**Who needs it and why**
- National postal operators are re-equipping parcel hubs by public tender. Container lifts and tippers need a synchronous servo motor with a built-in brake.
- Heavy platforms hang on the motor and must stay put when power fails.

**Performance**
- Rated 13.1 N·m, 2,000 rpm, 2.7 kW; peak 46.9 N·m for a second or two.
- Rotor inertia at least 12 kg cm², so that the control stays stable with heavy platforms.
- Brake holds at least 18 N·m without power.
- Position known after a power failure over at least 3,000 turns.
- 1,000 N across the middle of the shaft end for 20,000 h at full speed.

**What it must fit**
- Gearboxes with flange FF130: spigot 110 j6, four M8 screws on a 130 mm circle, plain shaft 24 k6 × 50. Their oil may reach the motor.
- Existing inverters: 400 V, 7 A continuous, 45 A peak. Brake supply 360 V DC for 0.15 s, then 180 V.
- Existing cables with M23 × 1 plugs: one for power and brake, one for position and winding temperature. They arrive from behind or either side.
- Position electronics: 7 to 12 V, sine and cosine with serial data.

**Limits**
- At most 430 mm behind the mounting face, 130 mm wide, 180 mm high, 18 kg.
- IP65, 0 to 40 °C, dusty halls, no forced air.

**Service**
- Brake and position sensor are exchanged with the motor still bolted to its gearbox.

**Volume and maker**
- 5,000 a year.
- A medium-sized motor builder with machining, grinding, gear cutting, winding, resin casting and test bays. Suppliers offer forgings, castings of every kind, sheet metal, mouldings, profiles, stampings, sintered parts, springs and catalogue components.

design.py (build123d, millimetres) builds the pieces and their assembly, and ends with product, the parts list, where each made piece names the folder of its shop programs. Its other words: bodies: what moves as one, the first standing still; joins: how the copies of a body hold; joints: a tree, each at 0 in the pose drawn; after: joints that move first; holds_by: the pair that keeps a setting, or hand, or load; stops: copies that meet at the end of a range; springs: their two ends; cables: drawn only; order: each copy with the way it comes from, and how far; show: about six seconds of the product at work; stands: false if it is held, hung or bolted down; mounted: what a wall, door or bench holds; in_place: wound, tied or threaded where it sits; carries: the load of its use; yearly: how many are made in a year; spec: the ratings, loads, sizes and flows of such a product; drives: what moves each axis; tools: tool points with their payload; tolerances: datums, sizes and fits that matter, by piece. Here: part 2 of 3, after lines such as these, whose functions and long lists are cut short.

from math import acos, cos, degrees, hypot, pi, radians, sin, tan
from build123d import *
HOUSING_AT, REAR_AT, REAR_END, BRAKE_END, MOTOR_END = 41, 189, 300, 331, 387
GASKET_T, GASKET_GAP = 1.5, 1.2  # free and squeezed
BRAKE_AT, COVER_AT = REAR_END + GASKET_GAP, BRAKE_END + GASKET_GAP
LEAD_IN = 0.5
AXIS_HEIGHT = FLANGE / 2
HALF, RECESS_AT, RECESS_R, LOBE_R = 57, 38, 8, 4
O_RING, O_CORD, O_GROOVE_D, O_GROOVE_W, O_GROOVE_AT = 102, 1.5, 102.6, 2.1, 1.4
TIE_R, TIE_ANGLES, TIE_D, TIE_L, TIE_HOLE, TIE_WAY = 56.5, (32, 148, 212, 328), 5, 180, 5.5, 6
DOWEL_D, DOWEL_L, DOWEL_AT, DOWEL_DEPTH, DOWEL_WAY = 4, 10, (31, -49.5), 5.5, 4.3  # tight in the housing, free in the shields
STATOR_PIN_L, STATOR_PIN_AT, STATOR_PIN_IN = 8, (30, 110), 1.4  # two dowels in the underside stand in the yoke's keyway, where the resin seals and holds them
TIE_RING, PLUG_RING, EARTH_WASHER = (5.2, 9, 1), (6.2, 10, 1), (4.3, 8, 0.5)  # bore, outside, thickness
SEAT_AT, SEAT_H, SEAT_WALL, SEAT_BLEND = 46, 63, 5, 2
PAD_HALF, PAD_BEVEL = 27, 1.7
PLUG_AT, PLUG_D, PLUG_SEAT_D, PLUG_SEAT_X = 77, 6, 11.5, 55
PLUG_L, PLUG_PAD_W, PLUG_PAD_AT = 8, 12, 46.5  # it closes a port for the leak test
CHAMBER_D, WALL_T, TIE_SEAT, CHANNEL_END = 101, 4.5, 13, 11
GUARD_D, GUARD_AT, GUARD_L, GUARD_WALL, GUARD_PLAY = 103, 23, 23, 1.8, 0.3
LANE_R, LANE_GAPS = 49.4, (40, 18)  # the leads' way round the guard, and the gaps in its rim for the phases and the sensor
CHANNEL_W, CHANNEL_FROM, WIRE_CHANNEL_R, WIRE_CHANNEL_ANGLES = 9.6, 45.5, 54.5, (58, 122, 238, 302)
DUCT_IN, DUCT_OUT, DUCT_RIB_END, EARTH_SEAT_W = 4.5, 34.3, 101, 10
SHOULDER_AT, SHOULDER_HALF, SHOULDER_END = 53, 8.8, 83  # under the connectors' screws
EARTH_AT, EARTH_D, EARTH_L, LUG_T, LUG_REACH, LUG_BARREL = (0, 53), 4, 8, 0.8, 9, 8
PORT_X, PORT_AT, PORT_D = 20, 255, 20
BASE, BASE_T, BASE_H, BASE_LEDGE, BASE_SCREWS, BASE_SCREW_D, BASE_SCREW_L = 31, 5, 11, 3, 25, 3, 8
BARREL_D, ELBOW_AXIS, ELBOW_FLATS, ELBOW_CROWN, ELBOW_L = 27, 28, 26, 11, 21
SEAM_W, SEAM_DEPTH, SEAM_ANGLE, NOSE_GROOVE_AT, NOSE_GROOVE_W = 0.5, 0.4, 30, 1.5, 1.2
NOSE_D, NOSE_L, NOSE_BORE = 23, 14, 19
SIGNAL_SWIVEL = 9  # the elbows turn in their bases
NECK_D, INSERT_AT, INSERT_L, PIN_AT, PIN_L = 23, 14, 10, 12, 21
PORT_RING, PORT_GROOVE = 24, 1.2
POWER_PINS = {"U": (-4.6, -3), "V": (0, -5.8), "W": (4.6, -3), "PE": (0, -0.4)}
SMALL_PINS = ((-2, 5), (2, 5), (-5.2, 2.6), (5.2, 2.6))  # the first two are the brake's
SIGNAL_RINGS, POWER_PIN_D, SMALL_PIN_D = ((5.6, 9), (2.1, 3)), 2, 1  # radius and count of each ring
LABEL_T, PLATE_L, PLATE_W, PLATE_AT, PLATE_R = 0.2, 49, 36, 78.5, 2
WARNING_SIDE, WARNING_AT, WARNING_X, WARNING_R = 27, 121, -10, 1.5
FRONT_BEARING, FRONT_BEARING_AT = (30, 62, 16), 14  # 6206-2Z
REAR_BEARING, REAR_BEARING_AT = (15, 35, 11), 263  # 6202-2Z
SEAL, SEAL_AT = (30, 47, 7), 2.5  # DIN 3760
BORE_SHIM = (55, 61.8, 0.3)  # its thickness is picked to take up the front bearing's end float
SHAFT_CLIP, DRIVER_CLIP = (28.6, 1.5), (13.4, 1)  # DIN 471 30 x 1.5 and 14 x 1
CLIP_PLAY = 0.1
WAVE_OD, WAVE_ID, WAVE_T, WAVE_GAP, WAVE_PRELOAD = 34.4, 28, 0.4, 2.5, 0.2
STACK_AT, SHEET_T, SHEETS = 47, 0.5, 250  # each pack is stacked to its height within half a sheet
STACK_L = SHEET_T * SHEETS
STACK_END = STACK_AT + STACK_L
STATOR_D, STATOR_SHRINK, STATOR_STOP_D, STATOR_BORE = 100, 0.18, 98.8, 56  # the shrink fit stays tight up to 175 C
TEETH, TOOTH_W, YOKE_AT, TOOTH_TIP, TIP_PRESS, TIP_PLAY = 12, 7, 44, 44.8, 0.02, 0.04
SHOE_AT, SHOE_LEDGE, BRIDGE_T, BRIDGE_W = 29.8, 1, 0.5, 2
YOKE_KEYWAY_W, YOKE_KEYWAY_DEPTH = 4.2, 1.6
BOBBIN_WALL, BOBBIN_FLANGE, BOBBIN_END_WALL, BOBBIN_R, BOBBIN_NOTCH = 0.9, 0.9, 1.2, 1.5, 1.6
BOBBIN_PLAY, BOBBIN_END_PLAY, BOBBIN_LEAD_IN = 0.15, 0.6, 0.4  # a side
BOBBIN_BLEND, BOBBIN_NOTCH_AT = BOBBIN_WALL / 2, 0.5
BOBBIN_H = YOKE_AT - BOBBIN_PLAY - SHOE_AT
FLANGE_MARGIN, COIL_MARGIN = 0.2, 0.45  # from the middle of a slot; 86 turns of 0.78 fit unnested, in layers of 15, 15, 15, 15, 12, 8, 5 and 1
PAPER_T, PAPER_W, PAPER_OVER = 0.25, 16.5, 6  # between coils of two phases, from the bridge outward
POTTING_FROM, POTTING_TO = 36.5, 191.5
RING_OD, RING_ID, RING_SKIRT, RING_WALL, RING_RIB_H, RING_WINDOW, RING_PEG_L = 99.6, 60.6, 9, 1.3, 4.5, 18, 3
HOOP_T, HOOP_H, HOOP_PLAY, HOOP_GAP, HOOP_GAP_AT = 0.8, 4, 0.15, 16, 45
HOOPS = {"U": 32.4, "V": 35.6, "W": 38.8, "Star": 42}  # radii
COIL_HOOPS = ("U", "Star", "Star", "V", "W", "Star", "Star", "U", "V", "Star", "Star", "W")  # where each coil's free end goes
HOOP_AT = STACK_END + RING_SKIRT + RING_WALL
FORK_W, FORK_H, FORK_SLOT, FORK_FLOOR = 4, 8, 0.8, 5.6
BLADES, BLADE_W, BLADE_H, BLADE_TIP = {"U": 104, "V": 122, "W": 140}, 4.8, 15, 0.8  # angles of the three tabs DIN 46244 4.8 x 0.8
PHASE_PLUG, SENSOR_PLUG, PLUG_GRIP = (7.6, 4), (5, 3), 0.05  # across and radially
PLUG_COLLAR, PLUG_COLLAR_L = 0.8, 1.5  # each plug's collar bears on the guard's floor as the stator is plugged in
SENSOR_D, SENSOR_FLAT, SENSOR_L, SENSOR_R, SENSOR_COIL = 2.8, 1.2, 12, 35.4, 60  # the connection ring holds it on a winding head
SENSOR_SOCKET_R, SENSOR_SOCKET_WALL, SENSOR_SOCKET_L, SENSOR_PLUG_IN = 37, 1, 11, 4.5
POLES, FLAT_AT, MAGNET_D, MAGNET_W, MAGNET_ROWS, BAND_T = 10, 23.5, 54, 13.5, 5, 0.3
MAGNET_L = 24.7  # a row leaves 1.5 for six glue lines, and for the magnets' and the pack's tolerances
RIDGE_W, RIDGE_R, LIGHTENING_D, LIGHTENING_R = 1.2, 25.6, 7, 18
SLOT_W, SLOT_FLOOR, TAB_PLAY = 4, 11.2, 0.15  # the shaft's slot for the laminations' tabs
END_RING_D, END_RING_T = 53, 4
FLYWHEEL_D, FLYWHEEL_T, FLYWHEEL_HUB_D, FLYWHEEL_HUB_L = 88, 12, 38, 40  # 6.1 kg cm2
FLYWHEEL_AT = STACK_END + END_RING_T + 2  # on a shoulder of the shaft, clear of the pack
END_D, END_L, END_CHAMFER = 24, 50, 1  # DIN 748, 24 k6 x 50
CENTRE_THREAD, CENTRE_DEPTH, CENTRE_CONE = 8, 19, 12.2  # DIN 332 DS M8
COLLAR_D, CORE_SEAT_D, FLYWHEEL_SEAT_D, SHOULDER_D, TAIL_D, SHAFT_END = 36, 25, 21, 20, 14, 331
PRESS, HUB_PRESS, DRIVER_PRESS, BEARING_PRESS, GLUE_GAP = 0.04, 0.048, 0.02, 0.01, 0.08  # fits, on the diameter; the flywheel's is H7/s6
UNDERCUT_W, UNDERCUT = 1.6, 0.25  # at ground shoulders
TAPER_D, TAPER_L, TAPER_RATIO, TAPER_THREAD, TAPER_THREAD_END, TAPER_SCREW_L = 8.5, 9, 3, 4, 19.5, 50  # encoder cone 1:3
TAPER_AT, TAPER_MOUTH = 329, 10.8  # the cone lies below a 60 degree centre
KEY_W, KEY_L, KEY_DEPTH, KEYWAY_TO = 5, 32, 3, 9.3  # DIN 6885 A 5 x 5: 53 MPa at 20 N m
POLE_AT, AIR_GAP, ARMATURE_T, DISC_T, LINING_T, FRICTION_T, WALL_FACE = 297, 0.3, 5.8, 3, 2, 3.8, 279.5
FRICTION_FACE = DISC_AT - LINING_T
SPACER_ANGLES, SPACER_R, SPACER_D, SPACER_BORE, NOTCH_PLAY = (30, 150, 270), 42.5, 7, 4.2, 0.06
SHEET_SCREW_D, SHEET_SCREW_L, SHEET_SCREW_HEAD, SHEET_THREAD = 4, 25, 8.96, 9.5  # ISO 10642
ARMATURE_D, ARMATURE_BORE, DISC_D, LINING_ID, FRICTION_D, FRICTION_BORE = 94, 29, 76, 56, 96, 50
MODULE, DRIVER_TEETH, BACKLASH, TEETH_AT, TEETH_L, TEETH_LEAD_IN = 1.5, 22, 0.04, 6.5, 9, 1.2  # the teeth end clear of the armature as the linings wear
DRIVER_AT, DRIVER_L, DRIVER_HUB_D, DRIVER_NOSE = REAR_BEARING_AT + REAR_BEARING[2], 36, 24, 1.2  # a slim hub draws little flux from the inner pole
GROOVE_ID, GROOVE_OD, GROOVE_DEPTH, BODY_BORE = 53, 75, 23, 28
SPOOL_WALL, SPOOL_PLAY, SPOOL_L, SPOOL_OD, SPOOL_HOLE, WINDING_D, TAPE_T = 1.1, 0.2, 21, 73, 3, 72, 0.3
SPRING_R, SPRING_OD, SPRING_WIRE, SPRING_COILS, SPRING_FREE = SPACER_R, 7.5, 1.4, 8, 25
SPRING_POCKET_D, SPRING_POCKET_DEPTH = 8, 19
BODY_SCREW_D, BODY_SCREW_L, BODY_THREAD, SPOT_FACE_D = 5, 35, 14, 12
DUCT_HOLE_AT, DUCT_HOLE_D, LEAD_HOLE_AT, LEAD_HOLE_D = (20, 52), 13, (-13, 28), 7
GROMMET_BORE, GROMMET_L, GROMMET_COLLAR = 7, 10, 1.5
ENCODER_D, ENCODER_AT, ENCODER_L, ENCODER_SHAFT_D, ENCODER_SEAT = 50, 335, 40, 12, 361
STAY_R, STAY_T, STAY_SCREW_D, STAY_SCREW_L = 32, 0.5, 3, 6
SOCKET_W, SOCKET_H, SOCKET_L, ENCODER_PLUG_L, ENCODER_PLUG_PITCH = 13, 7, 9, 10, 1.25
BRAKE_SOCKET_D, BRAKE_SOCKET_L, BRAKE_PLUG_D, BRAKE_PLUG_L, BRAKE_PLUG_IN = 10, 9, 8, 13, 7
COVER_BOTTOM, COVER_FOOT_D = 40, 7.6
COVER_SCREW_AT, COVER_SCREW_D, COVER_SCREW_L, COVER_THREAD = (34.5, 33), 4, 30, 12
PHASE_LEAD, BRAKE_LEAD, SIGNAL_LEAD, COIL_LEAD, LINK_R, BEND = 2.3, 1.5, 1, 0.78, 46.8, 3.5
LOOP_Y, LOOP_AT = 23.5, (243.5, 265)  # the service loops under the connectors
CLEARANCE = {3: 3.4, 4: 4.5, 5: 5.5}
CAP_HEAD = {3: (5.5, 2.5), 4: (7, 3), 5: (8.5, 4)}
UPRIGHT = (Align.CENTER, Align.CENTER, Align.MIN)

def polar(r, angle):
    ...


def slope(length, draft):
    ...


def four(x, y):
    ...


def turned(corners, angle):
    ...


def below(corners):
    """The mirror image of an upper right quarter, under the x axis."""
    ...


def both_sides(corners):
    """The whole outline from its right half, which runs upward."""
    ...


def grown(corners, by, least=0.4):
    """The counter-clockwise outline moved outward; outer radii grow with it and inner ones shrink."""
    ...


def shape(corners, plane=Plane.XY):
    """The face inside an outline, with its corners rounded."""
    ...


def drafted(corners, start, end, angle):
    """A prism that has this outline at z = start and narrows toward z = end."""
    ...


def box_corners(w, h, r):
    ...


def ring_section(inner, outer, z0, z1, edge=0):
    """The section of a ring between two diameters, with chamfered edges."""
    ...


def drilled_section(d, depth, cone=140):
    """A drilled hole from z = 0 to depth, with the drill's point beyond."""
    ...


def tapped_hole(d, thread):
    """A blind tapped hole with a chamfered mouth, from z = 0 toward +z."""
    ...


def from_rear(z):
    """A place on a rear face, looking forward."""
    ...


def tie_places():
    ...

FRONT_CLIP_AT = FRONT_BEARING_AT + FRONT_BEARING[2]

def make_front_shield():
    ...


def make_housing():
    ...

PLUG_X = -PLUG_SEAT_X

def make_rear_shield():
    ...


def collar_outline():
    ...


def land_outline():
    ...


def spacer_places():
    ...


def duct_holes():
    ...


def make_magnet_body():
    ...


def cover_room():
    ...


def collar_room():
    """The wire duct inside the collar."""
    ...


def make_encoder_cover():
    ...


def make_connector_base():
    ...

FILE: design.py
def make_connector_elbow():
    r, half, crown = BARREL_D / 2, ELBOW_FLATS / 2, ELBOW_CROWN / 2
    top, across = ELBOW_AXIS + half, Plane.XZ.shift_origin((0, 0, ELBOW_AXIS))
    with BuildPart() as elbow:
        revolve(shape([(0, BASE_LEDGE), (NECK_D / 2, BASE_LEDGE), (NECK_D / 2, BASE_H), (r, BASE_H), (r, top - 4), (r - 2.5, top), (0, top)], Plane.XZ), Axis.Z)
        with Locations(Pos(0, 0, BASE_H + 6)), PolarLocations(r - 1.5, 2, 215, 220):
            Cylinder(2.6, top - BASE_H - 11, align=UPRIGHT)
        roof = both_sides([(r + 2, -ELBOW_AXIS), (r + 2, crown + half - r - 2), (crown, half)])
        extrude(shape(roof, across), r + 2, both=True, mode=Mode.INTERSECT)
        extrude(shape(both_sides([(half, -half, half - 0.5), (half, crown, 9), (crown, half, 1)]), across), -ELBOW_L)
        with BuildSketch(across):
            Circle(NOSE_BORE / 2)
        extrude(amount=-ELBOW_L, mode=Mode.SUBTRACT)
        revolve(shape([(0, 0), (PORT_D / 2, 0), (PORT_D / 2, top - 4, 4), (0, top - 4)], Plane.XZ), Axis.Z, mode=Mode.SUBTRACT)
        # The head of the lid's screw
        with BuildSketch(Plane.XY.offset(top)), Locations((0, 5.5 - r)):
            Circle(3.3)
            Circle(2.6, mode=Mode.SUBTRACT)
            RegularPolygon(1.3, 6)
        extrude(amount=-1, mode=Mode.SUBTRACT)
        # The hood's seam slopes down toward the inner corner
        with BuildPart(mode=Mode.SUBTRACT):
            with Locations(Location((0, 0, ELBOW_AXIS), (-SEAM_ANGLE, 0, 0))):
                Box(2 * BARREL_D, BARREL_D, SEAM_W, align=(Align.CENTER, Align.MAX, Align.CENTER))
            Cylinder(r - SEAM_DEPTH, top, align=UPRIGHT, mode=Mode.SUBTRACT)
        # The notch of the hood's latch
        with Locations((0, ELBOW_L - 3, top)):
            Box(2, 3, 1, mode=Mode.SUBTRACT)
    return elbow.part


def make_connector_nose():
    with BuildPart() as nose:
        revolve(ring_section(NOSE_BORE, NOSE_D, 0, NOSE_L, 0.5), Axis.Z)  # M23 x 1
        revolve(ring_section(NOSE_D - 1.3, NOSE_D, NOSE_GROOVE_AT, NOSE_GROOVE_AT + NOSE_GROOVE_W), Axis.Z, mode=Mode.SUBTRACT)
    return nose.part


def signal_pins():
    return [polar(r, 90 + 360 * k / count) for r, count in SIGNAL_RINGS for k in range(count)]


def pin_insert(big, small):
    """An insulator with a keying notch and a hole for each contact."""
    with BuildPart() as insert:
        with BuildSketch():
            Circle(NOSE_BORE / 2)
            with Locations((0, -NOSE_BORE / 2)):
                Circle(1.2, mode=Mode.SUBTRACT)
            for places, d in ((big, POWER_PIN_D), (small, SMALL_PIN_D)):
                for place in places:
                    with Locations(place):
                        Circle(d / 2, mode=Mode.SUBTRACT)
        extrude(amount=INSERT_L)
    return insert.part


def make_power_insert():
    return pin_insert(POWER_PINS.values(), SMALL_PINS)


def make_signal_insert():
    return pin_insert([], signal_pins())


def make_contact(d):
    with BuildPart() as contact:
        revolve(shape([(0, 0), (d / 2, 0), (d / 2, PIN_L, 0.4 * d), (0, PIN_L)], Plane.XZ), Axis.Z)
    return contact.part


def make_earth_lug():
    """A ring terminal whose barrel is bent forward into the duct."""
    with BuildPart() as lug:
        with BuildSketch():
            Circle(EARTH_D)
            with Locations((-LUG_REACH / 2, 0)):
                SlotCenterToCenter(LUG_REACH, 4.4)
        extrude(amount=LUG_T)
        Hole(EARTH_D / 2 + 0.15)
        with Locations((-LUG_REACH, 0, -LUG_BARREL)):
            Cylinder(1.8, LUG_BARREL, align=UPRIGHT)
    return lug.part


def make_brake_socket():
    """Its neck closes the coil's groove; z = 0 under its head."""
    with BuildPart() as socket:
        Cylinder(BRAKE_SOCKET_D / 2, BRAKE_SOCKET_L, align=UPRIGHT)
        with BuildSketch():
            Circle((LEAD_HOLE_D - GLUE_GAP) / 2)
        extrude(amount=POLE_AT + GROOVE_DEPTH - BRAKE_END)
        extrude(Pos(0, 0, BRAKE_SOCKET_L) * keyed_plug(), -BRAKE_PLUG_IN, mode=Mode.SUBTRACT)
    return socket.part


def make_grommet():
    """z = 0 under its collar."""
    bore, r = GROMMET_BORE / 2, DUCT_HOLE_D / 2 + 0.1
    with BuildPart() as grommet:
        revolve(shape([(bore, -GROMMET_L), (r - 1, -GROMMET_L), (r, 1 - GROMMET_L), (r, 0), (r + 1.4, 0), (r + 1.4, GROMMET_COLLAR), (bore, GROMMET_COLLAR, 1)], Plane.XZ), Axis.Z)
    return grommet.part


def keyed_plug():
    with BuildSketch() as plug:
        Circle(BRAKE_PLUG_D / 2)
        Rectangle(BRAKE_PLUG_D, BRAKE_PLUG_D - 2, mode=Mode.INTERSECT)
        with Locations((0, BRAKE_PLUG_D / 2 - 1)):
            Rectangle(1.5, 2)
    return plug.sketch


def make_brake_plug():
    with BuildPart() as plug:
        extrude(keyed_plug(), BRAKE_PLUG_L)
    return plug.part


# ---------------------------------------------------------------- Stator

TUBE_W, TUBE_L = TOOTH_W + 2 * (BOBBIN_PLAY + BOBBIN_WALL), STACK_L + 2 * (BOBBIN_END_PLAY + BOBBIN_END_WALL)
STACK_MIDDLE = STACK_AT + STACK_L / 2
PITCH_ANGLE = 360 / TEETH
RING_TOP, SENSOR_AT = HOOP_AT + RING_RIB_H, STACK_END + RING_SKIRT - SENSOR_FLAT
GUARD_BACK, PLUG_COLLAR_AT = REAR_AT + GUARD_AT + GUARD_WALL, REAR_AT + GUARD_AT - PLUG_COLLAR_L
PHASE_PLUG_AT, SENSOR_PLUG_AT = POTTING_TO + 0.5, RING_TOP + SENSOR_SOCKET_L - SENSOR_PLUG_IN


def make_stator_lamination():
    """Twelve teeth, whose shoes hang together by thin bridges."""
    half, bridge = TOOTH_W / 2, STATOR_BORE / 2 + BRIDGE_T
    flank = [*turned([(bridge, -BRIDGE_W / 2)], PITCH_ANGLE / 2), (SHOE_AT, half + SHOE_LEDGE), (SHOE_AT, half), (TOOTH_TIP + TIP_PRESS, half)]
    with BuildPart() as lamination:
        with BuildSketch():
            Polygon(*[corner for k in range(TEETH) for corner in turned(below(flank[::-1]) + flank[::-1], PITCH_ANGLE * k)], align=None)
            Circle(STATOR_BORE / 2, mode=Mode.SUBTRACT)
        extrude(amount=SHEET_T)
    return lamination.part


def yoke_bore():
    with BuildSketch() as bore:
        RegularPolygon(YOKE_AT, TEETH, major_radius=False, rotation=PITCH_ANGLE / 2)
    return bore.sketch


def make_yoke_lamination():
    """A notch for each tooth, and a keyway for the housing's dowels and the connection ring's peg."""
    with BuildPart() as lamination:
        with BuildSketch():
            Circle((STATOR_D + STATOR_SHRINK) / 2)
            add(yoke_bore(), mode=Mode.SUBTRACT)
            with PolarLocations(TOOTH_TIP - 1, TEETH):
                Rectangle(2, TOOTH_W + TIP_PLAY, mode=Mode.SUBTRACT)
            with Locations((0, -STATOR_D / 2)):
                Rectangle(YOKE_KEYWAY_W, 2 * YOKE_KEYWAY_DEPTH, mode=Mode.SUBTRACT)
        extrude(amount=SHEET_T)
    return lamination.part


def slot_outline(z, margin):
    """Round the bobbin's tube at the height z, as wide as the slot allows."""
    build = slope(SHOE_AT + z, PITCH_ANGLE / 2) - margin - TUBE_W / 2
    return box_corners(TUBE_W + 2 * build, TUBE_L + 2 * build, BOBBIN_R + build)


def bobbin_body():
    """A tube rounded into two flanges; the outer one ends flush with the coil, which leaves room for its gate's vestige beside the phase paper."""
    with BuildPart() as body:
        extrude(shape(box_corners(TUBE_W, TUBE_L, BOBBIN_R)), BOBBIN_H)
        for z, margin in ((0, FLANGE_MARGIN), (BOBBIN_H - BOBBIN_FLANGE, COIL_MARGIN)):
            extrude(shape(slot_outline(z, margin), Plane.XY.offset(z)), BOBBIN_FLANGE)
        tube = body.faces().filter_by_position(Axis.Z, BOBBIN_H / 3, 2 * BOBBIN_H / 3)
        fillet(tube.edges().filter_by(Plane.XY), BOBBIN_BLEND)
    return body.part


def bobbin_window():
    """The tooth's way through the bobbin, with a lead-in."""
    w, length, lead = TOOTH_W + 2 * BOBBIN_PLAY, STACK_L + 2 * BOBBIN_END_PLAY, BOBBIN_LEAD_IN
    with BuildPart() as window:
        for amount, taper in ((BOBBIN_H - lead, -0.55), (-lead, -45)):
            with BuildSketch(Plane.XY.offset(lead)):
                RectangleRounded(w, length, BOBBIN_BLEND)
            extrude(amount=amount, taper=taper)
    return window.part


def make_bobbin():
    """z points outward along the tooth; the coil's ends leave by a notch in the outer flange."""
    with BuildPart() as bobbin:
        add(bobbin_body())
        add(bobbin_window(), mode=Mode.SUBTRACT)
        with Locations(*[(0, side * (TUBE_L / 2 + BOBBIN_NOTCH_AT + 5), BOBBIN_H - BOBBIN_FLANGE) for side in (-1, 1)]):
            Box(BOBBIN_NOTCH, 10, BOBBIN_FLANGE, align=UPRIGHT, mode=Mode.SUBTRACT)
    return bobbin.part


def coil_envelope():
    top = BOBBIN_H - BOBBIN_FLANGE
    return drafted(slot_outline(top, COIL_MARGIN), top, BOBBIN_FLANGE, PITCH_ANGLE / 2)


def make_coil():
    """It grows outward with its slot; its first layer keeps off the bobbin's rounded corners."""
    with BuildPart() as coil:
        add(coil_envelope())
        extrude(shape(box_corners(TUBE_W, TUBE_L, BOBBIN_R)), BOBBIN_H, mode=Mode.SUBTRACT)
        chamfer([edge for face in coil.faces().filter_by(Plane.XY) for edge in face.inner_wires()[0].edges()], BOBBIN_BLEND)
    return coil.part


def make_phase_paper():
    with BuildPart() as paper:
        extrude(shape(box_corners(PAPER_W, STACK_L + 2 * PAPER_OVER, 1)), PAPER_T)
    return paper.part


def tooth_places():
    return [Rot(0, 0, PITCH_ANGLE * k) * Plane((SHOE_AT, 0, STACK_MIDDLE), x_dir=(0, 1, 0), z_dir=(1, 0, 0)).location for k in range(TEETH)]


def paper_places():
    return [Rot(0, 0, PITCH_ANGLE * (k + 0.5)) * Location((STATOR_BORE / 2 + BRIDGE_T + PAPER_W / 2, PAPER_T / 2, STACK_MIDDLE), (90, 0, 0)) for k in range(1, TEETH, 2)]


def stator_pin_places():
    return [Location((0, STATOR_PIN_IN - STATOR_D / 2, HOUSING_AT + z), (90, 0, 0)) for z in STATOR_PIN_AT]


def sensor_place():
    return Rot(0, 0, SENSOR_COIL) * Location((SENSOR_R, SENSOR_L / 2, SENSOR_AT), (90, 0, 0))


def make_sensor():
    """Its sleeve is flattened by the ring."""
    with BuildPart() as sensor:
        Cylinder(SENSOR_D / 2, SENSOR_L, align=UPRIGHT)
        split(bisect_by=Plane((0, SENSOR_FLAT, 0), z_dir=(0, -1, 0)))
    return sensor.part


def ring_rim():
    """The radius of the connection ring's outer rib."""
    return max(HOOPS.values()) + HOOP_T / 2 + HOOP_PLAY + RING_WALL


def make_connection_ring():
    """The coils' ends come up, and the resin runs down, through a window over each tooth."""
    outer, floor, top, rib = RING_OD / 2, RING_SKIRT + RING_WALL, RING_SKIRT + RING_WALL + RING_RIB_H, ring_rim()
    half, inside = HOOP_T / 2 + HOOP_PLAY, RING_OD / 2 - RING_WALL
    grooves = [c for r in sorted(HOOPS.values(), reverse=True) for c in ((r + half + 0.06, top), (r + half, floor), (r - half, floor), (r - half - 0.06, top))]
    section = [(inside, 0), (outer, 0), (outer - 0.1, floor, 1), (rib, floor), (rib - 0.06, top), *grooves, (RING_ID / 2 + 0.1, top), (RING_ID / 2, RING_SKIRT), (inside - 0.1, RING_SKIRT)]
    with BuildPart() as carrier:
        revolve(shape(section, Plane.XZ), Axis.Z)
        with BuildSketch(Plane.XY.offset(RING_SKIRT)), PolarLocations(0, TEETH):
            SlotArc(CenterArc((0, 0), (rib + inside) / 2, -RING_WINDOW / 2 + 2, RING_WINDOW - 4), inside - rib - 0.6)
        extrude(amount=RING_WALL, mode=Mode.SUBTRACT)
        peg = [(x, y - outer + RING_WALL / 2 + 0.02) for x, y in four(YOKE_KEYWAY_W / 2 - HOOP_PLAY, RING_WALL / 2 - 0.05)]
        add(drafted(peg, 0, -RING_PEG_L, 2))
    return carrier.part


def hoop_tabs(name):
    """What stands up from a hoop, as (angle, offset along it, width, height): a fork for each coil's end, and a phase's blade."""
    forks = [PITCH_ANGLE * k for k, hoop_name in enumerate(COIL_HOOPS) if hoop_name == name]
    prong = (FORK_W - FORK_SLOT) / 2
    tabs = [tab for angle in forks for tab in ((angle, -(FORK_SLOT + prong) / 2, prong, FORK_H), (angle, 0, FORK_SLOT, FORK_FLOOR), (angle, (FORK_SLOT + prong) / 2, prong, FORK_H))]
    return tabs + ([(BLADES[name], 0, BLADE_W, BLADE_H)] if name in BLADES else [])


def hoop(name):
    """A bus of copper strip on edge, with its forks standing clear of the ring for the welding tongs."""
    r = HOOPS[name]
    arcs = [(angle + degrees((offset - width / 2) / r), degrees(width / r), height) for angle, offset, width, height in hoop_tabs(name)]
    with BuildPart() as strip:
        for start, arc, height in [(HOOP_GAP_AT + HOOP_GAP / 2, 360 - HOOP_GAP, HOOP_H), *arcs]:
            with BuildSketch(Plane.XZ.rotated((0, 0, start))), Locations((r, height / 2)):
                Rectangle(HOOP_T, height)
            revolve(axis=Axis.Z, revolution_arc=arc)
        if name in BLADES:
            chamfer(strip.edges().group_by(Axis.Z)[-1].filter_by(GeomType.LINE), BLADE_TIP)
    return strip.part


def make_star_hoop():
    return hoop("Star")


def make_u_hoop():
    return hoop("U")


def make_v_hoop():
    return hoop("V")


def make_w_hoop():
    return hoop("W")


def make_phase_plug():
    """An insulated receptacle with a funnel for its blade; x points outward."""
    across, deep = PHASE_PLUG
    with BuildPart() as plug:
        Box(deep, across, GUARD_BACK - PHASE_PLUG_AT, align=UPRIGHT)
        with Locations((0, 0, PLUG_COLLAR_AT - PHASE_PLUG_AT)):
            Box(deep + 2 * PLUG_COLLAR, across + 2 * PLUG_COLLAR, PLUG_COLLAR_L, align=UPRIGHT)
        Box(HOOP_T + 0.2, BLADE_W + 0.2, HOOP_AT + BLADE_H + 1 - PHASE_PLUG_AT, align=UPRIGHT, mode=Mode.SUBTRACT)
        chamfer(plug.faces().sort_by(Axis.Z)[0].inner_wires()[0].edges(), 1)
    return plug.part


def sensor_plug_outline(by=0):
    h, w = (size / 2 + by for size in SENSOR_PLUG)
    return [(w, -h), (w, h - 1), (w - 1, h), (-w, h), (-w, -h)]


def make_sensor_socket():
    with BuildPart() as socket:
        extrude(shape(sensor_plug_outline(SENSOR_SOCKET_WALL)), SENSOR_SOCKET_L)
        extrude(shape(sensor_plug_outline(), Plane.XY.offset(SENSOR_SOCKET_L)), -SENSOR_PLUG_IN, mode=Mode.SUBTRACT)
        chamfer(socket.faces().sort_by(Axis.Z)[-1].inner_wires()[0].edges(), 0.6)
    return socket.part


def make_sensor_plug():
    with BuildPart() as plug:
        extrude(shape(sensor_plug_outline()), GUARD_BACK - SENSOR_PLUG_AT)
        extrude(shape(sensor_plug_outline(PLUG_COLLAR), Plane.XY.offset(PLUG_COLLAR_AT - SENSOR_PLUG_AT)), PLUG_COLLAR_L)
    return plug.part


def on_circle(r, angle, z):
    return Rot(0, 0, angle) * Pos(r, 0, z)


def make_potting():
    """The resin round coils, ring and hoops and in the yoke's keyway, cast on a plain mandrel in the stator's bore; z = 0 at the flange face."""
    with BuildPart() as wound:
        add([bobbin_body(), coil_envelope()])
    with BuildPart() as potting:
        revolve(ring_section(STATOR_BORE, STATOR_STOP_D, POTTING_FROM, STACK_AT), Axis.Z)
        revolve(ring_section(STATOR_BORE, STATOR_D, STACK_END, POTTING_TO), Axis.Z)
        with BuildSketch(Plane.XY.offset(STACK_AT)):
            add(yoke_bore())
            add(Face(make_stator_lamination().faces().sort_by(Axis.Z)[0].outer_wire()), mode=Mode.SUBTRACT)
        extrude(amount=STACK_L, dir=(0, 0, 1))
        with BuildSketch(Plane.XY.offset(STACK_AT)):
            Circle(STATOR_D / 2)
            with Locations((0, -STATOR_D / 2)):
                Rectangle(YOKE_KEYWAY_W, 2 * YOKE_KEYWAY_DEPTH, mode=Mode.INTERSECT)
        extrude(amount=STACK_L)
        add([place * make_dowel(STATOR_PIN_L) for place in stator_pin_places()], mode=Mode.SUBTRACT)
        add([place * wound.part for place in tooth_places()], mode=Mode.SUBTRACT)
        add([place * make_phase_paper() for place in paper_places()], mode=Mode.SUBTRACT)
        add([Pos(0, 0, STACK_END) * make_connection_ring(), sensor_place() * make_sensor()], mode=Mode.SUBTRACT)
        add([*[Pos(0, 0, HOOP_AT) * hoop(name) for name in HOOPS], on_circle(SENSOR_SOCKET_R, HOOP_GAP_AT, RING_TOP) * make_sensor_socket()], mode=Mode.SUBTRACT)
    return potting.part


# ---------------------------------------------------------------- Rotor

FLYWHEEL_L = FLYWHEEL_HUB_L + FLYWHEEL_T
TAPER_END_D = TAPER_D - TAPER_L / TAPER_RATIO
TAPER_DEPTH = SHAFT_END - TAPER_AT + TAPER_L
KEY_AT = DRIVER_AT + DRIVER_L / 2


def shaft_steps():
    """(diameter, from z, to z, chamfer at the free edge): output end, front bearing, collar, core, flywheel, shoulder, rear bearing, tail."""
    ends = [(END_D + BEARING_PRESS, 0, END_CHAMFER), (FRONT_BEARING[0] + BEARING_PRESS, FRONT_CLIP_AT, END_CHAMFER), (COLLAR_D, STACK_AT - END_RING_T, LEAD_IN),
            (CORE_SEAT_D + PRESS, FLYWHEEL_AT, 0.3), (FLYWHEEL_SEAT_D + HUB_PRESS, FLYWHEEL_AT + FLYWHEEL_L, 0.3), (SHOULDER_D, REAR_BEARING_AT, 0.3),
            (REAR_BEARING[0] + BEARING_PRESS, DRIVER_AT - 0.2, 0.3), (TAIL_D + DRIVER_PRESS, SHAFT_END, LEAD_IN)]
    return [(d, start, end, chamfer) for (d, end, chamfer), start in zip(ends, [-END_L] + [e[1] for e in ends])]


def shaft_outline(steps):
    """(radius, z) from the output end to the tail; chamfers face away from the collar."""
    points = []
    for d, start, end, chamfer in steps:
        points += [(d / 2 - chamfer, start), (d / 2, start + chamfer)] if start <= FRONT_CLIP_AT else [(d / 2, start)]
        points += [(d / 2, end - chamfer), (d / 2 - chamfer, end)] if start >= FRONT_CLIP_AT else [(d / 2, end)]
    return points


def shaft_grooves():
    """(diameter, from z, to z): undercuts at the ground shoulders, and the grooves of two retaining rings."""
    steps = shaft_steps()
    front = [(round(d, 1) - 2 * UNDERCUT, end - UNDERCUT_W, end) for d, _, end, _ in steps[:2]]
    rear = [(round(d, 1) - 2 * UNDERCUT, start, start + UNDERCUT_W) for d, start, _, _ in (steps[3], steps[4], steps[6], steps[7])]
    tail = DRIVER_AT + DRIVER_L
    return front + rear + [(SHAFT_CLIP[0], FRONT_BEARING_AT - SHAFT_CLIP[1] - CLIP_PLAY, FRONT_BEARING_AT), (DRIVER_CLIP[0], tail, tail + DRIVER_CLIP[1] + CLIP_PLAY)]

def make_shaft():
    with BuildPart() as shaft:
        revolve(shape([(0, -END_L), *shaft_outline(shaft_steps()), (0, SHAFT_END)], Plane.XZ), Axis.Z)
        for d, start, end in shaft_grooves():
            revolve(ring_section(d, COLLAR_D, start, end), Axis.Z, mode=Mode.SUBTRACT)
        with Locations((0, 0, -END_L)):
            add(tapped_hole(CENTRE_THREAD, CENTRE_DEPTH), mode=Mode.SUBTRACT)
        revolve(shape([(0, -END_L), (CENTRE_CONE / 2, -END_L), (0, CENTRE_CONE / 2 / tan(radians(30)) - END_L)], Plane.XZ), Axis.Z, mode=Mode.SUBTRACT)
        # The encoder's cone and its draw screw
        with Locations(from_rear(TAPER_AT)):
            Cone(TAPER_D / 2, TAPER_END_D / 2, TAPER_L, align=UPRIGHT, mode=Mode.SUBTRACT)
            add(tapped_hole(TAPER_THREAD, TAPER_THREAD_END), mode=Mode.SUBTRACT)
        revolve(shape([(0, SHAFT_END), (TAPER_MOUTH / 2, SHAFT_END), (TAPER_D / 2, TAPER_AT), (0, TAPER_AT)], Plane.XZ), Axis.Z, mode=Mode.SUBTRACT)
        revolve(shape([(r, SHAFT_END - z) for r, z in drilled_section(TAPER_END_D, TAPER_DEPTH + 1)], Plane.XZ), Axis.Z, mode=Mode.SUBTRACT)
        with BuildSketch(Plane.XZ.offset(KEY_DEPTH - TAIL_D / 2)), Locations((0, KEY_AT)):
            SlotOverall(KEY_L, KEY_W, rotation=90)
        extrude(amount=-KEY_W, mode=Mode.SUBTRACT)
        with BuildSketch(Plane.XZ.offset(-SLOT_FLOOR)), Locations((0, (STACK_AT + FLYWHEEL_AT) / 2)):
            SlotCenterToCenter(FLYWHEEL_AT - STACK_AT, SLOT_W, rotation=90)
        extrude(amount=-SLOT_W, mode=Mode.SUBTRACT)
    return shaft.part


def make_key():
    with BuildPart() as key:
        with BuildSketch(Plane.XZ):
            SlotOverall(KEY_L, KEY_W, rotation=90)
        extrude(amount=-KEY_W)
    return key.part


def make_rotor_lamination():
    """Ten flats for the magnets, with a ridge between each two, and a tab that keys it to the shaft."""
    with BuildPart() as lamination:
        with BuildSketch():
            RegularPolygon(FLAT_AT, POLES, major_radius=False, rotation=180 / POLES)
            with PolarLocations(RIDGE_R - 1, POLES, 180 / POLES):
                Rectangle(2, RIDGE_W)
            with PolarLocations(LIGHTENING_R, POLES):
                Circle(LIGHTENING_D / 2, mode=Mode.SUBTRACT)
            Circle(CORE_SEAT_D / 2, mode=Mode.SUBTRACT)
            with Locations((0, SLOT_FLOOR + TAB_PLAY)):
                Rectangle(SLOT_W - 2 * TAB_PLAY, 2, align=(Align.CENTER, Align.MIN))
        extrude(amount=SHEET_T)
    return lamination.part


def make_magnet():
    """A loaf-shaped segment; the motor's axis is its z axis."""
    with BuildPart() as magnet:
        with BuildSketch():
            Circle(MAGNET_D / 2)
            with Locations((FLAT_AT, 0)):
                Rectangle(MAGNET_W, MAGNET_W, align=(Align.MIN, Align.CENTER), mode=Mode.INTERSECT)
        extrude(amount=MAGNET_L)
    return magnet.part


def ring(inner, outer, length, edge=0):
    with BuildPart() as part:
        revolve(ring_section(inner, outer, 0, length, edge), Axis.Z)
    return part.part


def make_band():
    return ring(MAGNET_D, MAGNET_D + 2 * BAND_T, STACK_L)


def make_end_ring():
    """It holds the pack together, and is drilled to balance the rotor."""
    return ring(CORE_SEAT_D, END_RING_D, END_RING_T, LEAD_IN)


def flywheel_outline():
    """From the hub's end to the rear face: (radius, z)."""
    hub, rim = FLYWHEEL_HUB_D / 2, FLYWHEEL_D / 2
    return [(hub - 1, 0), (hub, 1), (hub, FLYWHEEL_HUB_L, 3), (rim - 1, FLYWHEEL_HUB_L), (rim, FLYWHEEL_HUB_L + 1), (rim, FLYWHEEL_L - 1), (rim - 1, FLYWHEEL_L)]


def make_flywheel():
    r = FLYWHEEL_SEAT_D / 2
    with BuildPart() as flywheel:
        revolve(shape([(r, LEAD_IN), (r + LEAD_IN, 0), *flywheel_outline(), (r + LEAD_IN, FLYWHEEL_L), (r, FLYWHEEL_L - LEAD_IN)], Plane.XZ), Axis.Z)
    return flywheel.part


# ---------------------------------------------------------------- Brake mechanism

def toothed(play=0):
    """The driver's involute teeth, 20 degrees; play makes room all round them."""
    pitch = MODULE * DRIVER_TEETH / 2
    base, tip = pitch * cos(radians(20)), pitch + MODULE + (0.2 * MODULE if play else 0)
    root = base if play else pitch - 1.25 * MODULE

    def half_angle(r):
        pressure = acos(min(base / r, 1))
        return degrees(pi / 2 / DRIVER_TEETH + play / pitch + tan(radians(20)) - radians(20) - tan(pressure) + pressure)

    step = 360 / DRIVER_TEETH
    with BuildSketch() as wheel:
        with BuildLine():
            for middle in [90 + step * k for k in range(DRIVER_TEETH)]:
                up, down = ([polar(r, middle + side * half_angle(r)) for r in (base, pitch, tip)] for side in (-1, 1))
                gap = [polar(r, middle + step * turn + side * half_angle(base)) for r, turn, side in ((root, 0, 1), (root, 1, -1), (base, 1, -1))]
                ThreePointArc(*up)
                Line(up[2], down[2])
                ThreePointArc(*down[::-1])
                Polyline(down[0], *gap[2 * bool(play):])
        make_face()
    return wheel.sketch


def driver_outline():
    """From the bearing to the rear: (radius, z). The teeth's rear ends lead the brake disc on."""
    hub, tip, end = DRIVER_HUB_D / 2, MODULE * (DRIVER_TEETH + 2) / 2, TEETH_AT + TEETH_L
    return [(hub - DRIVER_NOSE, 0), (hub, DRIVER_NOSE), (hub, TEETH_AT), (tip - 0.3, TEETH_AT), (tip, TEETH_AT + 0.3), (tip, end - TEETH_LEAD_IN), (tip - TEETH_LEAD_IN, end),
            (hub, end), (hub, DRIVER_L - 1), (hub - 1, DRIVER_L)]


def make_driver():
    r = TAIL_D / 2
    with BuildPart() as driver:
        revolve(shape([(r, LEAD_IN), (r + LEAD_IN, 0), *driver_outline(), (r + 0.2, DRIVER_L), (r, DRIVER_L - 0.2)], Plane.XZ), Axis.Z)
        extrude(toothed(), DRIVER_L, mode=Mode.INTERSECT)
        with BuildSketch():
            Rectangle(KEY_W, KEYWAY_TO, align=(Align.CENTER, Align.MIN))
        extrude(amount=DRIVER_L, mode=Mode.SUBTRACT)
    return driver.part


def make_brake_disc():
    """The steel carrier of the two linings."""
    with BuildPart() as disc:
        Cylinder(DISC_D / 2, DISC_T, align=UPRIGHT)
        extrude(toothed(BACKLASH), DISC_T, mode=Mode.SUBTRACT)
    return disc.part


def make_lining():
    """Both are faced after bonding, as the disc's thickness sets the air gap."""
    return ring(LINING_ID, DISC_D, LINING_T)


def make_friction_sheet():
    """It closes the brake, which is tested and fitted as a unit."""
    with BuildPart() as sheet:
        Cylinder(FRICTION_D / 2, FRICTION_T, align=UPRIGHT)
        Hole(FRICTION_BORE / 2)
        with Locations(*spacer_places()), Locations(from_rear(0)):
            CounterSinkHole(SPACER_BORE / 2, SHEET_SCREW_HEAD / 2, FRICTION_T, 90)
    return sheet.part


def make_armature():
    """Three notches slide on the spacers."""
    with BuildPart() as armature:
        with BuildSketch():
            Circle(ARMATURE_D / 2)
            with PolarLocations(SPACER_R + SPACER_D / 2, len(SPACER_ANGLES), SPACER_ANGLES[0]):
                SlotCenterToCenter(SPACER_D + 0.4, SPACER_D + 2 * NOTCH_PLAY, mode=Mode.SUBTRACT)
        extrude(amount=ARMATURE_T)
        Hole(ARMATURE_BORE / 2)
    return armature.part


SPACER_L = POLE_AT - FRICTION_FACE
SPOOL_ID = GROOVE_ID + 2 * SPOOL_PLAY
SPOOL_AT = POLE_AT + GROOVE_DEPTH - SPOOL_L
SPRING_L = SPRING_POCKET_DEPTH + AIR_GAP


def make_spacer():
    """It takes the brake's torque, and its length sets the air gap."""
    return ring(SPACER_BORE, SPACER_D, SPACER_L, 0.1)


def spool_channel():
    """The section of the winding's room, with draft on both flanges."""
    inner, outer = SPOOL_ID / 2 + SPOOL_WALL + 0.2, SPOOL_OD / 2
    return [(inner, SPOOL_WALL + 0.3, 0.5), (outer, SPOOL_WALL - 0.1), (outer, SPOOL_L - SPOOL_WALL + 0.1), (inner, SPOOL_L - SPOOL_WALL - 0.3, 0.5)]


def make_brake_spool():
    r = SPOOL_ID / 2
    with BuildPart() as spool:
        revolve(shape([(r + 0.2, 0), (SPOOL_OD / 2, 0), (SPOOL_OD / 2, SPOOL_L), (r, SPOOL_L)], Plane.XZ), Axis.Z)
        revolve(shape(spool_channel(), Plane.XZ), Axis.Z, mode=Mode.SUBTRACT)
        with Locations((*LEAD_HOLE_AT, SPOOL_L - 2 * SPOOL_WALL)):
            Cylinder(SPOOL_HOLE / 2, 2 * SPOOL_WALL, align=UPRIGHT, mode=Mode.SUBTRACT)
    return spool.part


def spool_layer(inner, outer):
    """What fills the spool between two diameters."""
    with BuildPart() as layer:
        revolve(shape(spool_channel(), Plane.XZ), Axis.Z)
        revolve(ring_section(inner, outer, 0, SPOOL_L), Axis.Z, mode=Mode.INTERSECT)
    return layer.part


def make_brake_coil():
    return spool_layer(SPOOL_ID, WINDING_D)


def make_brake_tape():
    return spool_layer(WINDING_D, WINDING_D + 2 * TAPE_T)


def make_brake_potting():
    """The resin fills the groove round the taped coil, to just under the pole face; z = 0 in front of the spool."""
    with BuildPart() as potting:
        revolve(ring_section(GROOVE_ID, GROOVE_OD, POLE_AT + LEAD_IN - SPOOL_AT, SPOOL_L), Axis.Z)
        Cylinder(SPOOL_OD / 2, SPOOL_L, align=UPRIGHT, mode=Mode.SUBTRACT)
        add(spool_layer(WINDING_D + 2 * TAPE_T, GROOVE_OD))
    return potting.part


def make_brake_spring():
    return ring(SPRING_OD - 2 * SPRING_WIRE, SPRING_OD, SPRING_L)


# ---------------------------------------------------------------- Gaskets and labels

def make_brake_gasket():
    """A frame round the magnet body's land."""
    side, lobe = HALF + 0.4, RECESS_AT + 0.2
    edge = [(side, PAD_HALF, 3), (side - PAD_BEVEL, lobe, LOBE_R), (lobe, lobe, RECESS_R)]
    with BuildPart() as gasket:
        with BuildSketch():
            add(shape(both_sides(below([*edge, (lobe, side, LOBE_R)]) + edge + [(lobe, SEAT_H - 0.1, 2)])))
            add(shape(grown(land_outline(), 0.1)), mode=Mode.SUBTRACT)
        extrude(amount=GASKET_T)
    return gasket.part


def make_cover_gasket():
    with BuildPart() as gasket:
        with BuildSketch():
            add(shape(grown(collar_outline(), -0.2)))
            add([shape(cover_room()), shape(collar_room())], mode=Mode.SUBTRACT)
            with Locations(*four(COVER_SCREW_AT[0] + COVER_FOOT_D / 2, COVER_SCREW_AT[1])):
                SlotCenterToCenter(COVER_FOOT_D, COVER_FOOT_D + 0.2, mode=Mode.SUBTRACT)
        extrude(amount=GASKET_T)
    return gasket.part


def make_rating_plate():
    with BuildPart() as label:
        extrude(shape(box_corners(PLATE_W, PLATE_L, PLATE_R)), LABEL_T)
    return label.part


def make_warning_label():
    with BuildPart() as label:
        extrude(shape([(*polar(WARNING_SIDE / 2 / cos(radians(30)), angle), WARNING_R) for angle in (60, 180, 300)]), LABEL_T)
    return label.part


# ---------------------------------------------------------------- Encoder (bought)

def make_encoder_body():
    """With the spring plate that keeps it from turning, and its socket, which faces forward."""
    middle, feet = ENCODER_D / 2 + SOCKET_H / 2 - 0.5, BRAKE_END - ENCODER_AT
    knee, toe = ENCODER_D / 2, STAY_R + 4
    with BuildPart() as body:
        extrude(shape(both_sides([(knee - 0.3, -STAY_T), (knee + 2.7, feet), (toe, feet), (toe, feet + STAY_T), (knee + 3, feet + STAY_T), (knee, 0)]), Plane.XZ), 5, both=True)
        Hole(ENCODER_SHAFT_D)
        with PolarLocations(STAY_R, 2):
            Hole(CLEARANCE[STAY_SCREW_D] / 2)
        revolve(ring_section(ENCODER_SHAFT_D + 0.1, ENCODER_D, 0, ENCODER_L, 1), Axis.Z)
        with Locations((0, middle - 0.5, ENCODER_L - SOCKET_L - 1)):
            Box(SOCKET_W, SOCKET_H + 1, SOCKET_L, align=UPRIGHT)
        extrude(shape(encoder_plug_outline(), Plane((0, middle, ENCODER_L - SOCKET_L - 1))), SOCKET_L - 3, mode=Mode.SUBTRACT)
    return body.part


def encoder_plug_outline():
    w, h = SOCKET_W / 2 - 1, SOCKET_H / 2 - 1.2
    return [(-w, -h), (w, -h), (w, h - 1.2), (w - 1.2, h), (1.2 - w, h), (-w, h - 1.2)]


def make_encoder_plug():
    with BuildPart() as plug:
        extrude(shape(encoder_plug_outline()), ENCODER_PLUG_L)
    return plug.part


def make_encoder_shaft():
    """z = 0 at the wide end of its cone."""
    r, bore, head = ENCODER_SHAFT_D / 2, CLEARANCE[TAPER_THREAD] / 2, CAP_HEAD[TAPER_THREAD][0] / 2 + 0.5
    seat, end, tip = ENCODER_SEAT - TAPER_AT, ENCODER_AT + ENCODER_L - 1 - TAPER_AT, TAPER_L - 1
    with BuildPart() as shaft:
        revolve(shape([(bore, -tip), ((TAPER_D - tip / TAPER_RATIO) / 2, -tip), (TAPER_D / 2, 0), (TAPER_D / 2, 3), (r, 3), (r, end), (head, end), (head, seat), (bore, seat)], Plane.XZ), Axis.Z)
    return shaft.part


# ---------------------------------------------------------------- Standard parts

def raceway(size, play):
    """The section of a bearing's row of balls."""
    bore, outside, width = size
    with BuildSketch(Plane.XZ) as row, Locations(((bore + outside) / 4, width / 2)):
        Circle(0.15 * (outside - bore) + play)
    return row.sketch


def make_inner_ring(size, edge):
    with BuildPart() as part:
        revolve(ring_section(size[0], size[0] + 0.32 * (size[1] - size[0]), 0, size[2], edge), Axis.Z)
        revolve(raceway(size, 0.04), Axis.Z, mode=Mode.SUBTRACT)
    return part.part


def make_outer_ring(size, edge):
    """With the balls and both shields, which lie below its faces."""
    bore, outside, width = size
    shield = outside - 0.3 * (outside - bore)
    with BuildPart() as part:
        revolve(ring_section(shield - 2 * edge, outside, 0, width, edge), Axis.Z)
        revolve(ring_section(bore + 0.32 * (outside - bore) + 0.1, shield, edge, width - edge), Axis.Z)
        revolve(raceway(size, 0), Axis.Z)
    return part.part


def make_lip_seal():
    """Its spring side faces out, toward a gearbox's oil."""
    bore, outside, width = SEAL[0] / 2, SEAL[1] / 2 + 0.05, SEAL[2]
    with BuildPart() as seal:
        revolve(shape([(outside, 0.5), (outside, width - 0.6), (outside - 0.6, width), (bore + 0.8, width), (bore + 0.8, 4), (bore - 0.2, 1.8), (bore + 0.8, 0.6), (bore + 2.6, 0.6, 0.6),
                       (bore + 2.6, width - 1.8, 1), (outside - 1.6, width - 1.8, 1), (outside - 1.6, 0), (outside - 0.4, 0)], Plane.XZ), Axis.Z)
    return seal.part


def make_retaining_ring(groove, t, width):
    """DIN 471 on a shaft; DIN 472 in a bore if the width is negative."""
    r, eye = groove / 2, abs(width) * 0.6
    with BuildPart() as clip:
        with BuildSketch():
            Circle(max(r, r + width))
            with Locations((-eye - 0.8, r + width * 0.7), (eye + 0.8, r + width * 0.7)):
                Circle(eye)
                Circle(eye / 2.5, mode=Mode.SUBTRACT)
            Circle(min(r, r + width) if width > 0 else r + width - 0.1, mode=Mode.SUBTRACT)
            Rectangle(1.8, groove, align=(Align.CENTER, Align.MIN), mode=Mode.SUBTRACT)
        extrude(amount=t)
    return clip.part


def make_wave_spring():
    rise = (WAVE_GAP + WAVE_PRELOAD - WAVE_T) / 2
    with BuildPart() as spring:
        rims = [Edge.make_spline([Vector(*polar(d / 2, a), rise * (1 + cos(radians(3 * a)))) for a in range(0, 360, 15)], periodic=True) for d in (WAVE_ID, WAVE_OD)]
        add(Solid.extrude(Face.make_surface_from_curves(*rims), (0, 0, WAVE_T)))
    return spring.part


def make_o_ring(bore):
    with BuildPart() as o_ring:
        Torus((bore + O_CORD) / 2, O_CORD / 2)
    return o_ring.part


def make_tie_ring():
    return ring(*TIE_RING)


def make_side_ring():
    return ring(*PLUG_RING)


def make_earth_washer():
    return ring(*EARTH_WASHER)


def make_bore_shim():
    return ring(*BORE_SHIM)


def make_dowel(length):
    r = DOWEL_D / 2
    with BuildPart() as dowel:
        revolve(shape([(0, 0), (r - 0.4, 0), (r, 0.4), (r, length - 0.4), (r - 0.4, length), (0, length)], Plane.XZ), Axis.Z)
    return dowel.part


def shank(d, length):
    return [(0, -length), (0.38 * d, -length), (d / 2, 0.12 * d - length), (d / 2, 0)]


def make_cap_screw(d, length):
    head, key = CAP_HEAD[d]
    with BuildPart() as screw:
        revolve(shape([*shank(d, length), (head / 2, 0), (head / 2, 0.9 * d), (0.45 * head, d), (0, d)], Plane.XZ), Axis.Z)
        with BuildSketch(Plane.XY.offset(d)):
            RegularPolygon(key / 2, 6, major_radius=False)
        extrude(amount=-0.55 * d, mode=Mode.SUBTRACT)
    return screw.part


def make_sheet_screw():
    """ISO 10642; z = 0 on top of its head."""
    head, r = SHEET_SCREW_HEAD / 2, SHEET_SCREW_D / 2
    with BuildPart() as screw:
        revolve(shape([*shank(SHEET_SCREW_D, SHEET_SCREW_L)[:-1], (r, r - head), (head, 0), (0, 0)], Plane.XZ), Axis.Z)
        with BuildSketch():
            RegularPolygon(1.25, 6, major_radius=False)
        extrude(amount=-1.5, mode=Mode.SUBTRACT)
    return screw.part


def make_side_screw():
    """ISO 7380 M6."""
    head, height, key = 10.5, 3.3, 4
    with BuildPart() as screw:
        with BuildSketch(Plane.XZ):
            with BuildLine():
                Polyline((0.22 * head, height), (0, height), *shank(PLUG_D, PLUG_L), (head / 2, 0), (head / 2, 0.5))
                RadiusArc((head / 2, 0.5), (0.22 * head, height), -0.45 * head)
            make_face()
        revolve(axis=Axis.Z)
        with BuildSketch(Plane.XY.offset(height)):
            RegularPolygon(key / 2, 6, major_radius=False)
        extrude(amount=-2, mode=Mode.SUBTRACT)
    return screw.part


# ---------------------------------------------------------------- Places

MOTOR = Plane((0, 0, AXIS_HEIGHT), x_dir=(-1, 0, 0), z_dir=(0, 1, 0)).location
PORTS = [Plane((side * PORT_X, SEAT_H, PORT_AT), x_dir=(-1, 0, 0), z_dir=(0, 1, 0)).location for side in (-1, 1)]  # power, signal
ELBOWS = [PORTS[0], PORTS[1] * Rot(0, 0, SIGNAL_SWIVEL)]
MOUTHS = [elbow * Location((0, 0, ELBOW_AXIS), (-90, 0, 0)) for elbow in ELBOWS]
ENCODER_PLUG_AT = (0, ENCODER_D / 2 + SOCKET_H / 2 - 0.5, ENCODER_AT + ENCODER_L - 4 - ENCODER_PLUG_L)
EARTH_SEAT = REAR_AT + DUCT_RIB_END
SIDE_SEAT = Plane((PLUG_X, 0, REAR_AT + PLUG_AT), z_dir=(-1, 0, 0)).location
BRAKE_PLUG_AT = BRAKE_END + BRAKE_SOCKET_L - BRAKE_PLUG_IN


def at(z, x=0, y=0, turn=0):
    return MOTOR * Location((x, y, z), (0, 0, turn))


def on_top(x, z):
    return MOTOR * Plane((x, HALF, z), x_dir=(-1, 0, 0), z_dir=(0, 1, 0)).location


def world(x, y, z):
    return [round(v, 3) for v in (MOTOR * Pos(x, y, z)).position]


def heading(x, y, z):
    return [round(v, 4) for v in (-x, z, y)]


# ---------------------------------------------------------------- Leads

def lead(d, colour, corners, start="frame"):
    """A lead along straight runs, bent at each corner to a little over three diameters; its first run and bend lie in the body start."""
    points, through = [Vector(c) for c in corners], []
    ways = [(b - a).normalized() for a, b in zip(points, points[1:])]
    for corner, before, after in zip(points[1:], ways, ways[1:]):
        reach = BEND * d * tan(radians(before.get_angle(after) / 2))
        through += [(corner - before * reach, before), (corner + after * reach, after)] if reach > 0.3 else [(corner, (before + after).normalized())]
    through = [(points[0], ways[0]), *through, (points[-1], ways[-1])]
    return {"d": d, "finish": f"{colour} plastic" if colour != "copper" else colour, "through": [[start if k < 3 else "frame", world(*p), heading(*w)] for k, (p, w) in enumerate(through)]}


def from_contact(port, pin, turn_at):
    """A lead's first two corners, in an elbow, and the (x, z) at which it drops through the seat."""
    start, corner = ((MOUTHS[port] * Pos(*pin, z)).position for z in (PIN_AT, turn_at))
    return [start, corner], corner.X, corner.Z


def to_the_stator(drop, lane, angle, plug, z):
    """Corners of a service loop from the (x, z) under a connector, along the guard, and in at z to a plug's (x, y)."""
    x, y = polar(LANE_R, lane)
    front, back = LOOP_AT
    return [(drop[0], SHOULDER_AT - 5, drop[1]), (drop[0], LOOP_Y, back), (x, LOOP_Y, front), (x, y, front), (x, y, REAR_AT + GUARD_AT + GUARD_L - 2),
            (*polar(LANE_R, angle), GUARD_BACK), (*polar(LANE_R, angle), z), (*plug, z)]


def power_leads():
    leads, channel = [], WIRE_CHANNEL_ANGLES[1]
    for phase, colour, lane, turn_at in (("U", "black", -3.2, -1), ("V", "brown", 0, -3), ("W", "grey", 3.2, -1)):
        head, x, z = from_contact(0, POWER_PINS[phase], turn_at)
        angle = BLADES[phase]
        corners = to_the_stator((x, z), channel + lane, angle, polar(HOOPS[phase] + PHASE_PLUG[1] / 2, angle), PHASE_PLUG_AT + 10)
        leads.append(lead(PHASE_LEAD, colour, [*head, *corners], "power elbow"))
    head, x, z = from_contact(0, POWER_PINS["PE"], 1)
    lug = (EARTH_AT[0] - LUG_REACH, EARTH_AT[1])
    leads.append(lead(PHASE_LEAD, "green", [*head, (x, lug[1] - 5, z), (*lug, EARTH_SEAT - LUG_BARREL - 4), (*lug, EARTH_SEAT - LUG_BARREL)], "power elbow"))
    for side, pin, colour in zip((1, -1), SMALL_PINS, ("red", "blue")):
        head, x, z = from_contact(0, pin, 5)
        duct, hole = (duct_holes()[0][0] + side, DUCT_HOLE_AT[1]), (LEAD_HOLE_AT[0] + 0.8 * side, LEAD_HOLE_AT[1])
        plug = BRAKE_PLUG_AT + BRAKE_PLUG_L
        loop = [(*duct, BRAKE_END + 6), (duct[0], duct[1] - 7, plug + 12), (*hole, plug + 12), (*hole, plug)]
        leads.append(lead(BRAKE_LEAD, colour, [*head, (x, duct[1] - 3, z), (*duct, REAR_END - 15), *loop], "power elbow"))
        leads.append(lead(SIGNAL_LEAD, colour, [(*hole, SPOOL_AT + SPOOL_L), (*hole, SPOOL_AT + SPOOL_L - 2 * SPOOL_WALL)]))
    return leads


def signal_leads():
    leads, pins, channel = [], sorted(signal_pins(), key=lambda pin: pin[1]), WIRE_CHANNEL_ANGLES[0]
    for side, pin, colour in zip((-1, 1), sorted(pins[:2]), ("red", "blue")):
        head, x, z = from_contact(1, pin, -5)
        (plug,) = turned([(SENSOR_SOCKET_R + SENSOR_PLUG[1] / 2, 0.8 * side)], HOOP_GAP_AT)
        corners = to_the_stator((x, z), channel + side, channel + side - 6, plug, SENSOR_PLUG_AT + 10)
        leads.append(lead(SIGNAL_LEAD, colour, [*head, *corners], "signal elbow"))
    for k, (pin, colour) in enumerate(zip(sorted(pins[4:], reverse=True), ("red", "blue", "white", "brown", "pink", "black", "grey", "green"))):
        head, x, z = from_contact(1, pin, 1 + 0.7 * pin[1])
        duct = (DUCT_HOLE_AT[0] + 1.3 * (k // 2 - 1.5), DUCT_HOLE_AT[1] + 1.3 * (0.5 - k % 2))
        end = (ENCODER_PLUG_PITCH * (k - 3.5), ENCODER_PLUG_AT[1])
        corners = [*head, (x, duct[1] - 4, z), (*duct, REAR_END - 15), (*duct, BRAKE_END + 5), (*end, ENCODER_PLUG_AT[2] - 5), (*end, ENCODER_PLUG_AT[2])]
        leads.append(lead(SIGNAL_LEAD, colour, corners, "signal elbow"))
    return leads


def stator_leads():
    """All lie in the resin. Each coil's last turn is welded into a fork; its first runs on to its neighbour in the pair."""
    flange, first, last, over = SHOE_AT + BOBBIN_H - BOBBIN_FLANGE, STACK_MIDDLE + TUBE_L / 2 + BOBBIN_NOTCH_AT + COIL_LEAD / 2, STACK_END + 6, HOOP_AT + FORK_FLOOR + COIL_LEAD / 2
    leads = []
    for k, name in enumerate(COIL_HOOPS):
        leads.append(lead(COIL_LEAD, "copper", [(*polar(r, PITCH_ANGLE * k), z) for r, z in ((flange, last), (LINK_R, last), (LINK_R, over), (HOOPS[name] - HOOP_T / 2, over))]))
    for k in range(0, TEETH, 2):
        leads.append(lead(COIL_LEAD, "copper", [(*polar(r, PITCH_ANGLE * (k + turn)), first) for r, turn in ((flange, 0), (LINK_R, 0), (LINK_R + 0.4, 0.5), (LINK_R, 1), (flange, 1))]))
    # The sensor's two leads, in a second sleeve, pass between two winding heads and through the ring's bore
    for side, colour in ((-1, "red"), (1, "blue")):
        tail = (sensor_place() * Pos(-0.6 * side, 0, SENSOR_L)).position
        (bore, socket) = turned([(STATOR_BORE / 2 + 1, 0.7 * side), (SENSOR_SOCKET_R - SENSOR_PLUG[1] / 2 - SENSOR_SOCKET_WALL, 0.7 * side)], HOOP_GAP_AT - 2)
        leads.append(lead(SIGNAL_LEAD, colour, [tail, (*bore, SENSOR_AT - 1.2), (*bore, RING_TOP + 2.5), (*socket, RING_TOP + 2.5)]))
    return leads


if __name__ == "__main__":
    stator_lamination, rotor_lamination, magnet, end_ring = make_stator_lamination(), make_rotor_lamination(), make_magnet(), make_end_ring()
    bobbin, coil, spring, dowel, tie_ring = make_bobbin(), make_coil(), make_brake_spring(), make_dowel(DOWEL_L), make_tie_ring()
    yoke_lamination, paper, phase_plug, stator_pin = make_yoke_lamination(), make_phase_paper(), make_phase_plug(), make_dowel(STATOR_PIN_L)
    lining, spacer, sheet_screw, grommet, earth_washer = make_lining(), make_spacer(), make_sheet_screw(), make_grommet(), make_earth_washer()
    base, elbow, nose = make_connector_base(), make_connector_elbow(), make_connector_nose()
    power_contact, small_contact = make_contact(POWER_PIN_D), make_contact(SMALL_PIN_D)
    housing_seal, port_seal = make_o_ring(O_RING), make_o_ring(PORT_RING)
    tie_screw, body_screw, cover_screw = make_cap_screw(TIE_D, TIE_L), make_cap_screw(BODY_SCREW_D, BODY_SCREW_L), make_cap_screw(COVER_SCREW_D, COVER_SCREW_L)
    base_screw, stay_screw = make_cap_screw(BASE_SCREW_D, BASE_SCREW_L), make_cap_screw(STAY_SCREW_D, STAY_SCREW_L)
    o_middle, squeeze = O_GROOVE_AT + O_GROOVE_W / 2, (GASKET_T - GASKET_GAP) / 2
    assembly = Compound(children=[
        at(HOUSING_AT) * make_housing(),  # Housing-1
        at(0) * make_front_shield(),  # Front shield-1
        at(REAR_AT) * make_rear_shield(),  # Rear shield-1
        at(BRAKE_AT) * make_magnet_body(),  # Magnet body-1
        at(COVER_AT) * make_encoder_cover(),  # Encoder cover-1
        *[at(z) * housing_seal for z in (HOUSING_AT - o_middle, REAR_AT + o_middle)],  # Housing seal
        *[at(z - DOWEL_L / 2, *DOWEL_AT) * dowel for z in (HOUSING_AT, REAR_AT)],  # Dowel
        *[MOTOR * place * stator_pin for place in stator_pin_places()],  # Stator pin
        *[at(REAR_AT + TIE_SEAT, *place) * tie_ring for place in tie_places()],  # Tie ring
        *[at(REAR_AT + TIE_SEAT + TIE_RING[2], *place) * tie_screw for place in tie_places()],  # Tie screw
        MOTOR * SIDE_SEAT * make_side_ring(),  # Side ring-1
        MOTOR * SIDE_SEAT * Pos(0, 0, PLUG_RING[2]) * make_side_screw(),  # Side screw-1
